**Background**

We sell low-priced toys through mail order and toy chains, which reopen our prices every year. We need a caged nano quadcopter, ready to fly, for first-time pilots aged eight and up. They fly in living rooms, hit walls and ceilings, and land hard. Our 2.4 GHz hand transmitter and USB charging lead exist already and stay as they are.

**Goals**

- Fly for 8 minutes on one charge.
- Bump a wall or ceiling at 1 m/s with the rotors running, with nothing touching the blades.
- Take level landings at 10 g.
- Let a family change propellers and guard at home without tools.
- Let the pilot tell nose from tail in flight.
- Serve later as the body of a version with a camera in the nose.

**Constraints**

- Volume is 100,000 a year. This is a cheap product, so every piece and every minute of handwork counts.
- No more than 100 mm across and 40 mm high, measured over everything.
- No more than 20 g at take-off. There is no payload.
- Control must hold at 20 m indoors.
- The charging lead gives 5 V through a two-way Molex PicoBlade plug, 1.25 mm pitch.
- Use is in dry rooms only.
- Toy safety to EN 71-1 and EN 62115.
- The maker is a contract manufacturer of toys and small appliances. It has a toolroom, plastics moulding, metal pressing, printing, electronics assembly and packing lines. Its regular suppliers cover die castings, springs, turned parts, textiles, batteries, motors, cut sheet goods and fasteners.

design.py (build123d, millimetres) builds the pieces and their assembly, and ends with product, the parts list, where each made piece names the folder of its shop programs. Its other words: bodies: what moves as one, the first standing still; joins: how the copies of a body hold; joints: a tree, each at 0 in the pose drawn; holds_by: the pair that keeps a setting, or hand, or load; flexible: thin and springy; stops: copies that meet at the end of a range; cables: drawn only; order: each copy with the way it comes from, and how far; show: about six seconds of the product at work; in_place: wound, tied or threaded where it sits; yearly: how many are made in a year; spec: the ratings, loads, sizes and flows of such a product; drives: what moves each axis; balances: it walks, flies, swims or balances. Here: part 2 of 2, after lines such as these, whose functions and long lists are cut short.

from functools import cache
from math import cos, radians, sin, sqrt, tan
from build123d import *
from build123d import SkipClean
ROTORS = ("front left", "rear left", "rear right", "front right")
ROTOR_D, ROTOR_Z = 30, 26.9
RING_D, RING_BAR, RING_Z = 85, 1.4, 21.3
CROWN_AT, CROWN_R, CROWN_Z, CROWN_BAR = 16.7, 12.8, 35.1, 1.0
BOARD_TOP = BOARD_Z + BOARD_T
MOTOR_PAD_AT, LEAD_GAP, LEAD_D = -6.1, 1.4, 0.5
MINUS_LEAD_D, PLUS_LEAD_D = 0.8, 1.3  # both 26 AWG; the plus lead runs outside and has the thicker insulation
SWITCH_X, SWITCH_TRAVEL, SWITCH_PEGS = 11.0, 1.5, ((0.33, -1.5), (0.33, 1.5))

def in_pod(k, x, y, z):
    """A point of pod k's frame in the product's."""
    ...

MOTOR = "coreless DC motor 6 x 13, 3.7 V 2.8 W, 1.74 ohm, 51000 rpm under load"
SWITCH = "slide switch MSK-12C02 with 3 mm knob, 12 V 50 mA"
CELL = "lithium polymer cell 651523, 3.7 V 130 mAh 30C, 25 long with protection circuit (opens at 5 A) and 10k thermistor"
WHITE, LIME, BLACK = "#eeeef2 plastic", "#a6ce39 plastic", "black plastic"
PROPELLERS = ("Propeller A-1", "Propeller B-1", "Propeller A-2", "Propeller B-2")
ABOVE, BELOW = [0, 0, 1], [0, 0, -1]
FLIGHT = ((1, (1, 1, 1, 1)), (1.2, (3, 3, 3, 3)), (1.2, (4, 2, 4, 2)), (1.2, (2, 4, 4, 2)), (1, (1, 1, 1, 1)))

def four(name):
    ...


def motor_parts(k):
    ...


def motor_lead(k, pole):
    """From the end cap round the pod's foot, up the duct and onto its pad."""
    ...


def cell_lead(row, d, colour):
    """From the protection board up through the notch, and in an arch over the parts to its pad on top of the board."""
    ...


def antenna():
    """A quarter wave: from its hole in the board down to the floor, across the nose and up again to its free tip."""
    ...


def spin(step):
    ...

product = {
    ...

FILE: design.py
    "pieces": {
        "Lower shell": {"folder": "lower_shell", "material": "ABS", "finish": WHITE},
        "Upper shell": {"folder": "upper_shell", "material": "ABS", "finish": WHITE},
        "Nose plug": {"folder": "nose_plug", "material": "ABS", "finish": WHITE},
        "Cage": {"folder": "cage", "material": "PP", "finish": LIME},
        "Leg": {"folder": "leg", "material": "PP", "finish": LIME, "flexible": True},  # a spring clip: its prongs spread over the arm
        "Propeller A": {"folder": "propeller_a", "material": "PA6", "finish": BLACK},
        "Propeller B": {"folder": "propeller_b", "material": "PA6", "finish": BLACK},
        "Control board": {"folder": "control_board", "material": "FR4", "finish": "green"},
        "Foam pad": {"folder": "foam_pad", "material": "foam", "finish": "dark grey foam"},
        "Cell bed": {"folder": "cell_bed", "material": "foam", "finish": "dark grey foam"},
        "Sticker": {"folder": "sticker", "material": "PET", "finish": "#c9c9c4 plastic"},
        "Motor can": {"bought": MOTOR, "material": "steel", "finish": "nickel", "grams": 0.5},
        "Motor end cap": {"bought": MOTOR, "material": "PA6", "finish": "#8d8a80 plastic", "grams": 0.05},
        "Motor magnet": {"bought": MOTOR, "material": "steel", "finish": "steel", "grams": 0.58},
        "Motor bearing": {"bought": MOTOR, "material": "sintered bronze", "finish": "bronze", "grams": 0.01},
        "Motor rotor": {"bought": MOTOR, "material": "steel", "finish": "copper", "grams": 0.25},  # a copper winding on a steel shaft
        "Switch case": {"bought": SWITCH, "material": "steel", "finish": "steel", "grams": 0.06},  # a nylon base under a steel cover, with the detent inside
        "Switch knob": {"bought": SWITCH, "material": "PA6", "finish": BLACK, "grams": 0.01},
        "Charge socket": {"bought": "Molex PicoBlade 53048-0210 socket, 2 ways, 1 A", "material": "PA6", "finish": "#e8e2cf plastic", "grams": 0.08},
        "Cell": {"bought": CELL, "material": "aluminium", "finish": "#8a6420 plastic", "grams": 4.0},  # a pouch of aluminium laminate
        "Plus lead": {"bought": "silicone wire 26 AWG, 1.3 across, red", "material": "silicone", "finish": "#b3141c plastic", "grams": 0.1},  # tinned copper strands inside
        "Screw": {"bought": "TAPPING 1.2x5"},
    },
    "bodies": {
        "airframe": ["Lower shell-1"],
        **{f"{name} rotor": [f"Motor rotor-{k + 1}", PROPELLERS[k]] for k, name in enumerate(ROTORS)},
        "switch slider": ["Switch knob-1"],
    },
    "joins": [
        ["Nose plug-1", "Lower shell-1", "glue"],  # cemented
        *[[part, "Lower shell-1", "press"] for part in four("Motor can") + four("Motor end cap")],  # the pod's ribs grip both
        *[[propeller, rotor, "press"] for propeller, rotor in zip(PROPELLERS, four("Motor rotor"))],
        *[[leg, "Lower shell-1", "snap"] for leg in four("Leg")],
        *[[leg, "Upper shell-1", "clamp"] for leg in four("Leg")],  # the collar springs over the cap on its ribs
        *[["Cage-1", leg, "snap"] for leg in four("Leg")],
        ["Switch case-1", "Control board-1", "solder"],
        ["Charge socket-1", "Control board-1", "solder"],
        *[["Foam pad-1", part, "glue"] for part in ("Cell-1", "Control board-1")],  # self-adhesive
        *[["Plus lead-1", part, "solder"] for part in ("Cell-1", "Control board-1")],  # by its stripped ends
        ["Cell bed-1", "Lower shell-1", "glue"],  # self-adhesive
        ["Sticker-1", "Lower shell-1", "glue"],  # self-adhesive
    ],
    "joints": [
        *[{"name": name, "type": "hinge", "on": "airframe", "moves": f"{name} rotor", "at": list(in_pod(k, 0, 0, ROTOR_Z)), "axis": ABOVE} for k, name in enumerate(ROTORS)],
        {"name": "power", "type": "slide", "on": "airframe", "moves": "switch slider", "at": [SWITCH_X, 0, BOARD_TOP + 0.7], "axis": [0, -1, 0], "range": [0, SWITCH_TRAVEL],
         "holds_by": ["Switch knob-1", "Switch case-1"]},
    ],
    "stops": [{"joint": "power", "at": at, "between": ["Switch knob-1", "Switch case-1"]} for at in (0, SWITCH_TRAVEL)],
    # Hover takes 37,700 rpm and 0.19 mN m; at 51,000 rpm and 0.34 mN m the four rotors lift 1.8 times the weight, and 1.5 times on a half-spent cell that sags.
    # The motor's figures are estimates
    "drives": [{"joint": name, "by": [f"Motor can-{k + 1}", f"Motor rotor-{k + 1}"], "rated": 0.0002, "peak": 0.00034, "speed": 51000 * 6, "brake": False} for k, name in enumerate(ROTORS)],
    "balances": True,
    # VBAT, 3.7 V, 3.9 A at most: from the cell by the red plus lead and the black lead to BT1, and only to the main transistor Q5 (12 A) and the charger U5.
    # The cell's protection circuit is also its fuse: it opens at 5 A, on overcharge and on deep discharge.
    # VSW, 3.7 V, 3.25 A: from VBAT by Q5, for motors, LEDs and regulator. The slide switch SW1 is the stop: when it is off, Q5 cuts them all.
    # Motors front left, rear left, rear right, front right: M1 to M4, switched on the low side by Q1 to Q4 (5.7 A), each by its own pair of leads.
    # A blocked motor would take 2.1 A. The controller reads each one's shunt (R18 to R21) and holds it to 0.8 A by short, staggered pulses, at start and on a throttle step too.
    # It stops all four when a shunt shows a blocked rotor for half a second, when the radio is silent or when the cell is flat.
    # VUSB, 5 V, 0.12 A: from the USB charging lead by the socket J2, for U5. The yellow lead joins it to the cell's thermistor; the lamp at the tail burns until the cell is full.
    # A Schottky diode takes VUSB to the gate of Q5, a P-channel type, and holds it off while the lead is in; SW1 pulls that gate down only through 10k.
    # +2V8, 30 mA: from VSW by the regulator U4, for controller U1, gyro and accelerometer U2 (I2C) and radio U3 (SPI, wire antenna in the nose).
    "cables": [
        *[motor_lead(k, pole) for k in range(4) for pole in (0, 1)],
        cell_lead(-1, MINUS_LEAD_D, "black"),
        cell_lead(0, LEAD_D, "yellow"),
        antenna(),
    ],
    "order": [
        {"put": ["Lower shell-1"]},
        {"put": ["Nose plug-1"], "from": [0, -1, 0], "travel": 8},
        {"put": ["Cell bed-1"], "from": ABOVE, "travel": 20},
        # All leads but the cell's plus are soldered on the bench: first the bent antenna and those of the motors, which stand round the board in a nest with their leads inboard,
        # then those of the cell, which lies beside the board and is then folded under it
        {"group": "board", "steps": [
            {"put": ["Control board-1"]},
            {"put": ["Switch case-1", "Switch knob-1"], "from": ABOVE, "travel": 8},
            {"put": ["Charge socket-1"], "from": ABOVE, "travel": 8},
            {"put": ["Foam pad-1"], "from": BELOW, "travel": 10},
            {"put": ["Cell-1"], "from": BELOW, "travel": 10},
        ]},
        {"put": ["@board", *(part for k in range(4) for part in motor_parts(k))], "from": ABOVE, "travel": 20},  # the nest carries all in at once; each pair of leads slides down its duct
        {"put": ["Plus lead-1"], "in_place": "threaded"},  # it hangs on the cell; its free end goes through vents, strap and notch, and is soldered last
        {"put": ["Upper shell-1"], "from": ABOVE, "travel": 15},
        {"put": four("Screw"), "from": BELOW, "travel": 18},
        {"put": four("Leg"), "from": ABOVE, "travel": 20},
        {"put": list(PROPELLERS), "from": ABOVE, "travel": 8},
        {"put": ["Cage-1"], "from": ABOVE, "travel": 15},  # each clip is pinched shut between its flat foot and the ring, with about 3 N
        {"put": ["Sticker-1"], "from": BELOW, "travel": 10},
    ],
    "show": [
        {"move": {"power": SWITCH_TRAVEL}, "seconds": 0.6},
        {"light": True, "seconds": 0.4},
        *map(spin, range(len(FLIGHT))),
    ],
    # 9 N against a ceiling (1.4 m/s) or 1.5 N, eight times the weight, on the cross bars; beyond that the controller stops the motors.
    "spec": {"size": [RING_D, RING_D, CROWN_Z + CROWN_BAR / 2], "grams": 18.6, "volts": 3.7, "watts": 4.3, "run_hours": 0.11},
}
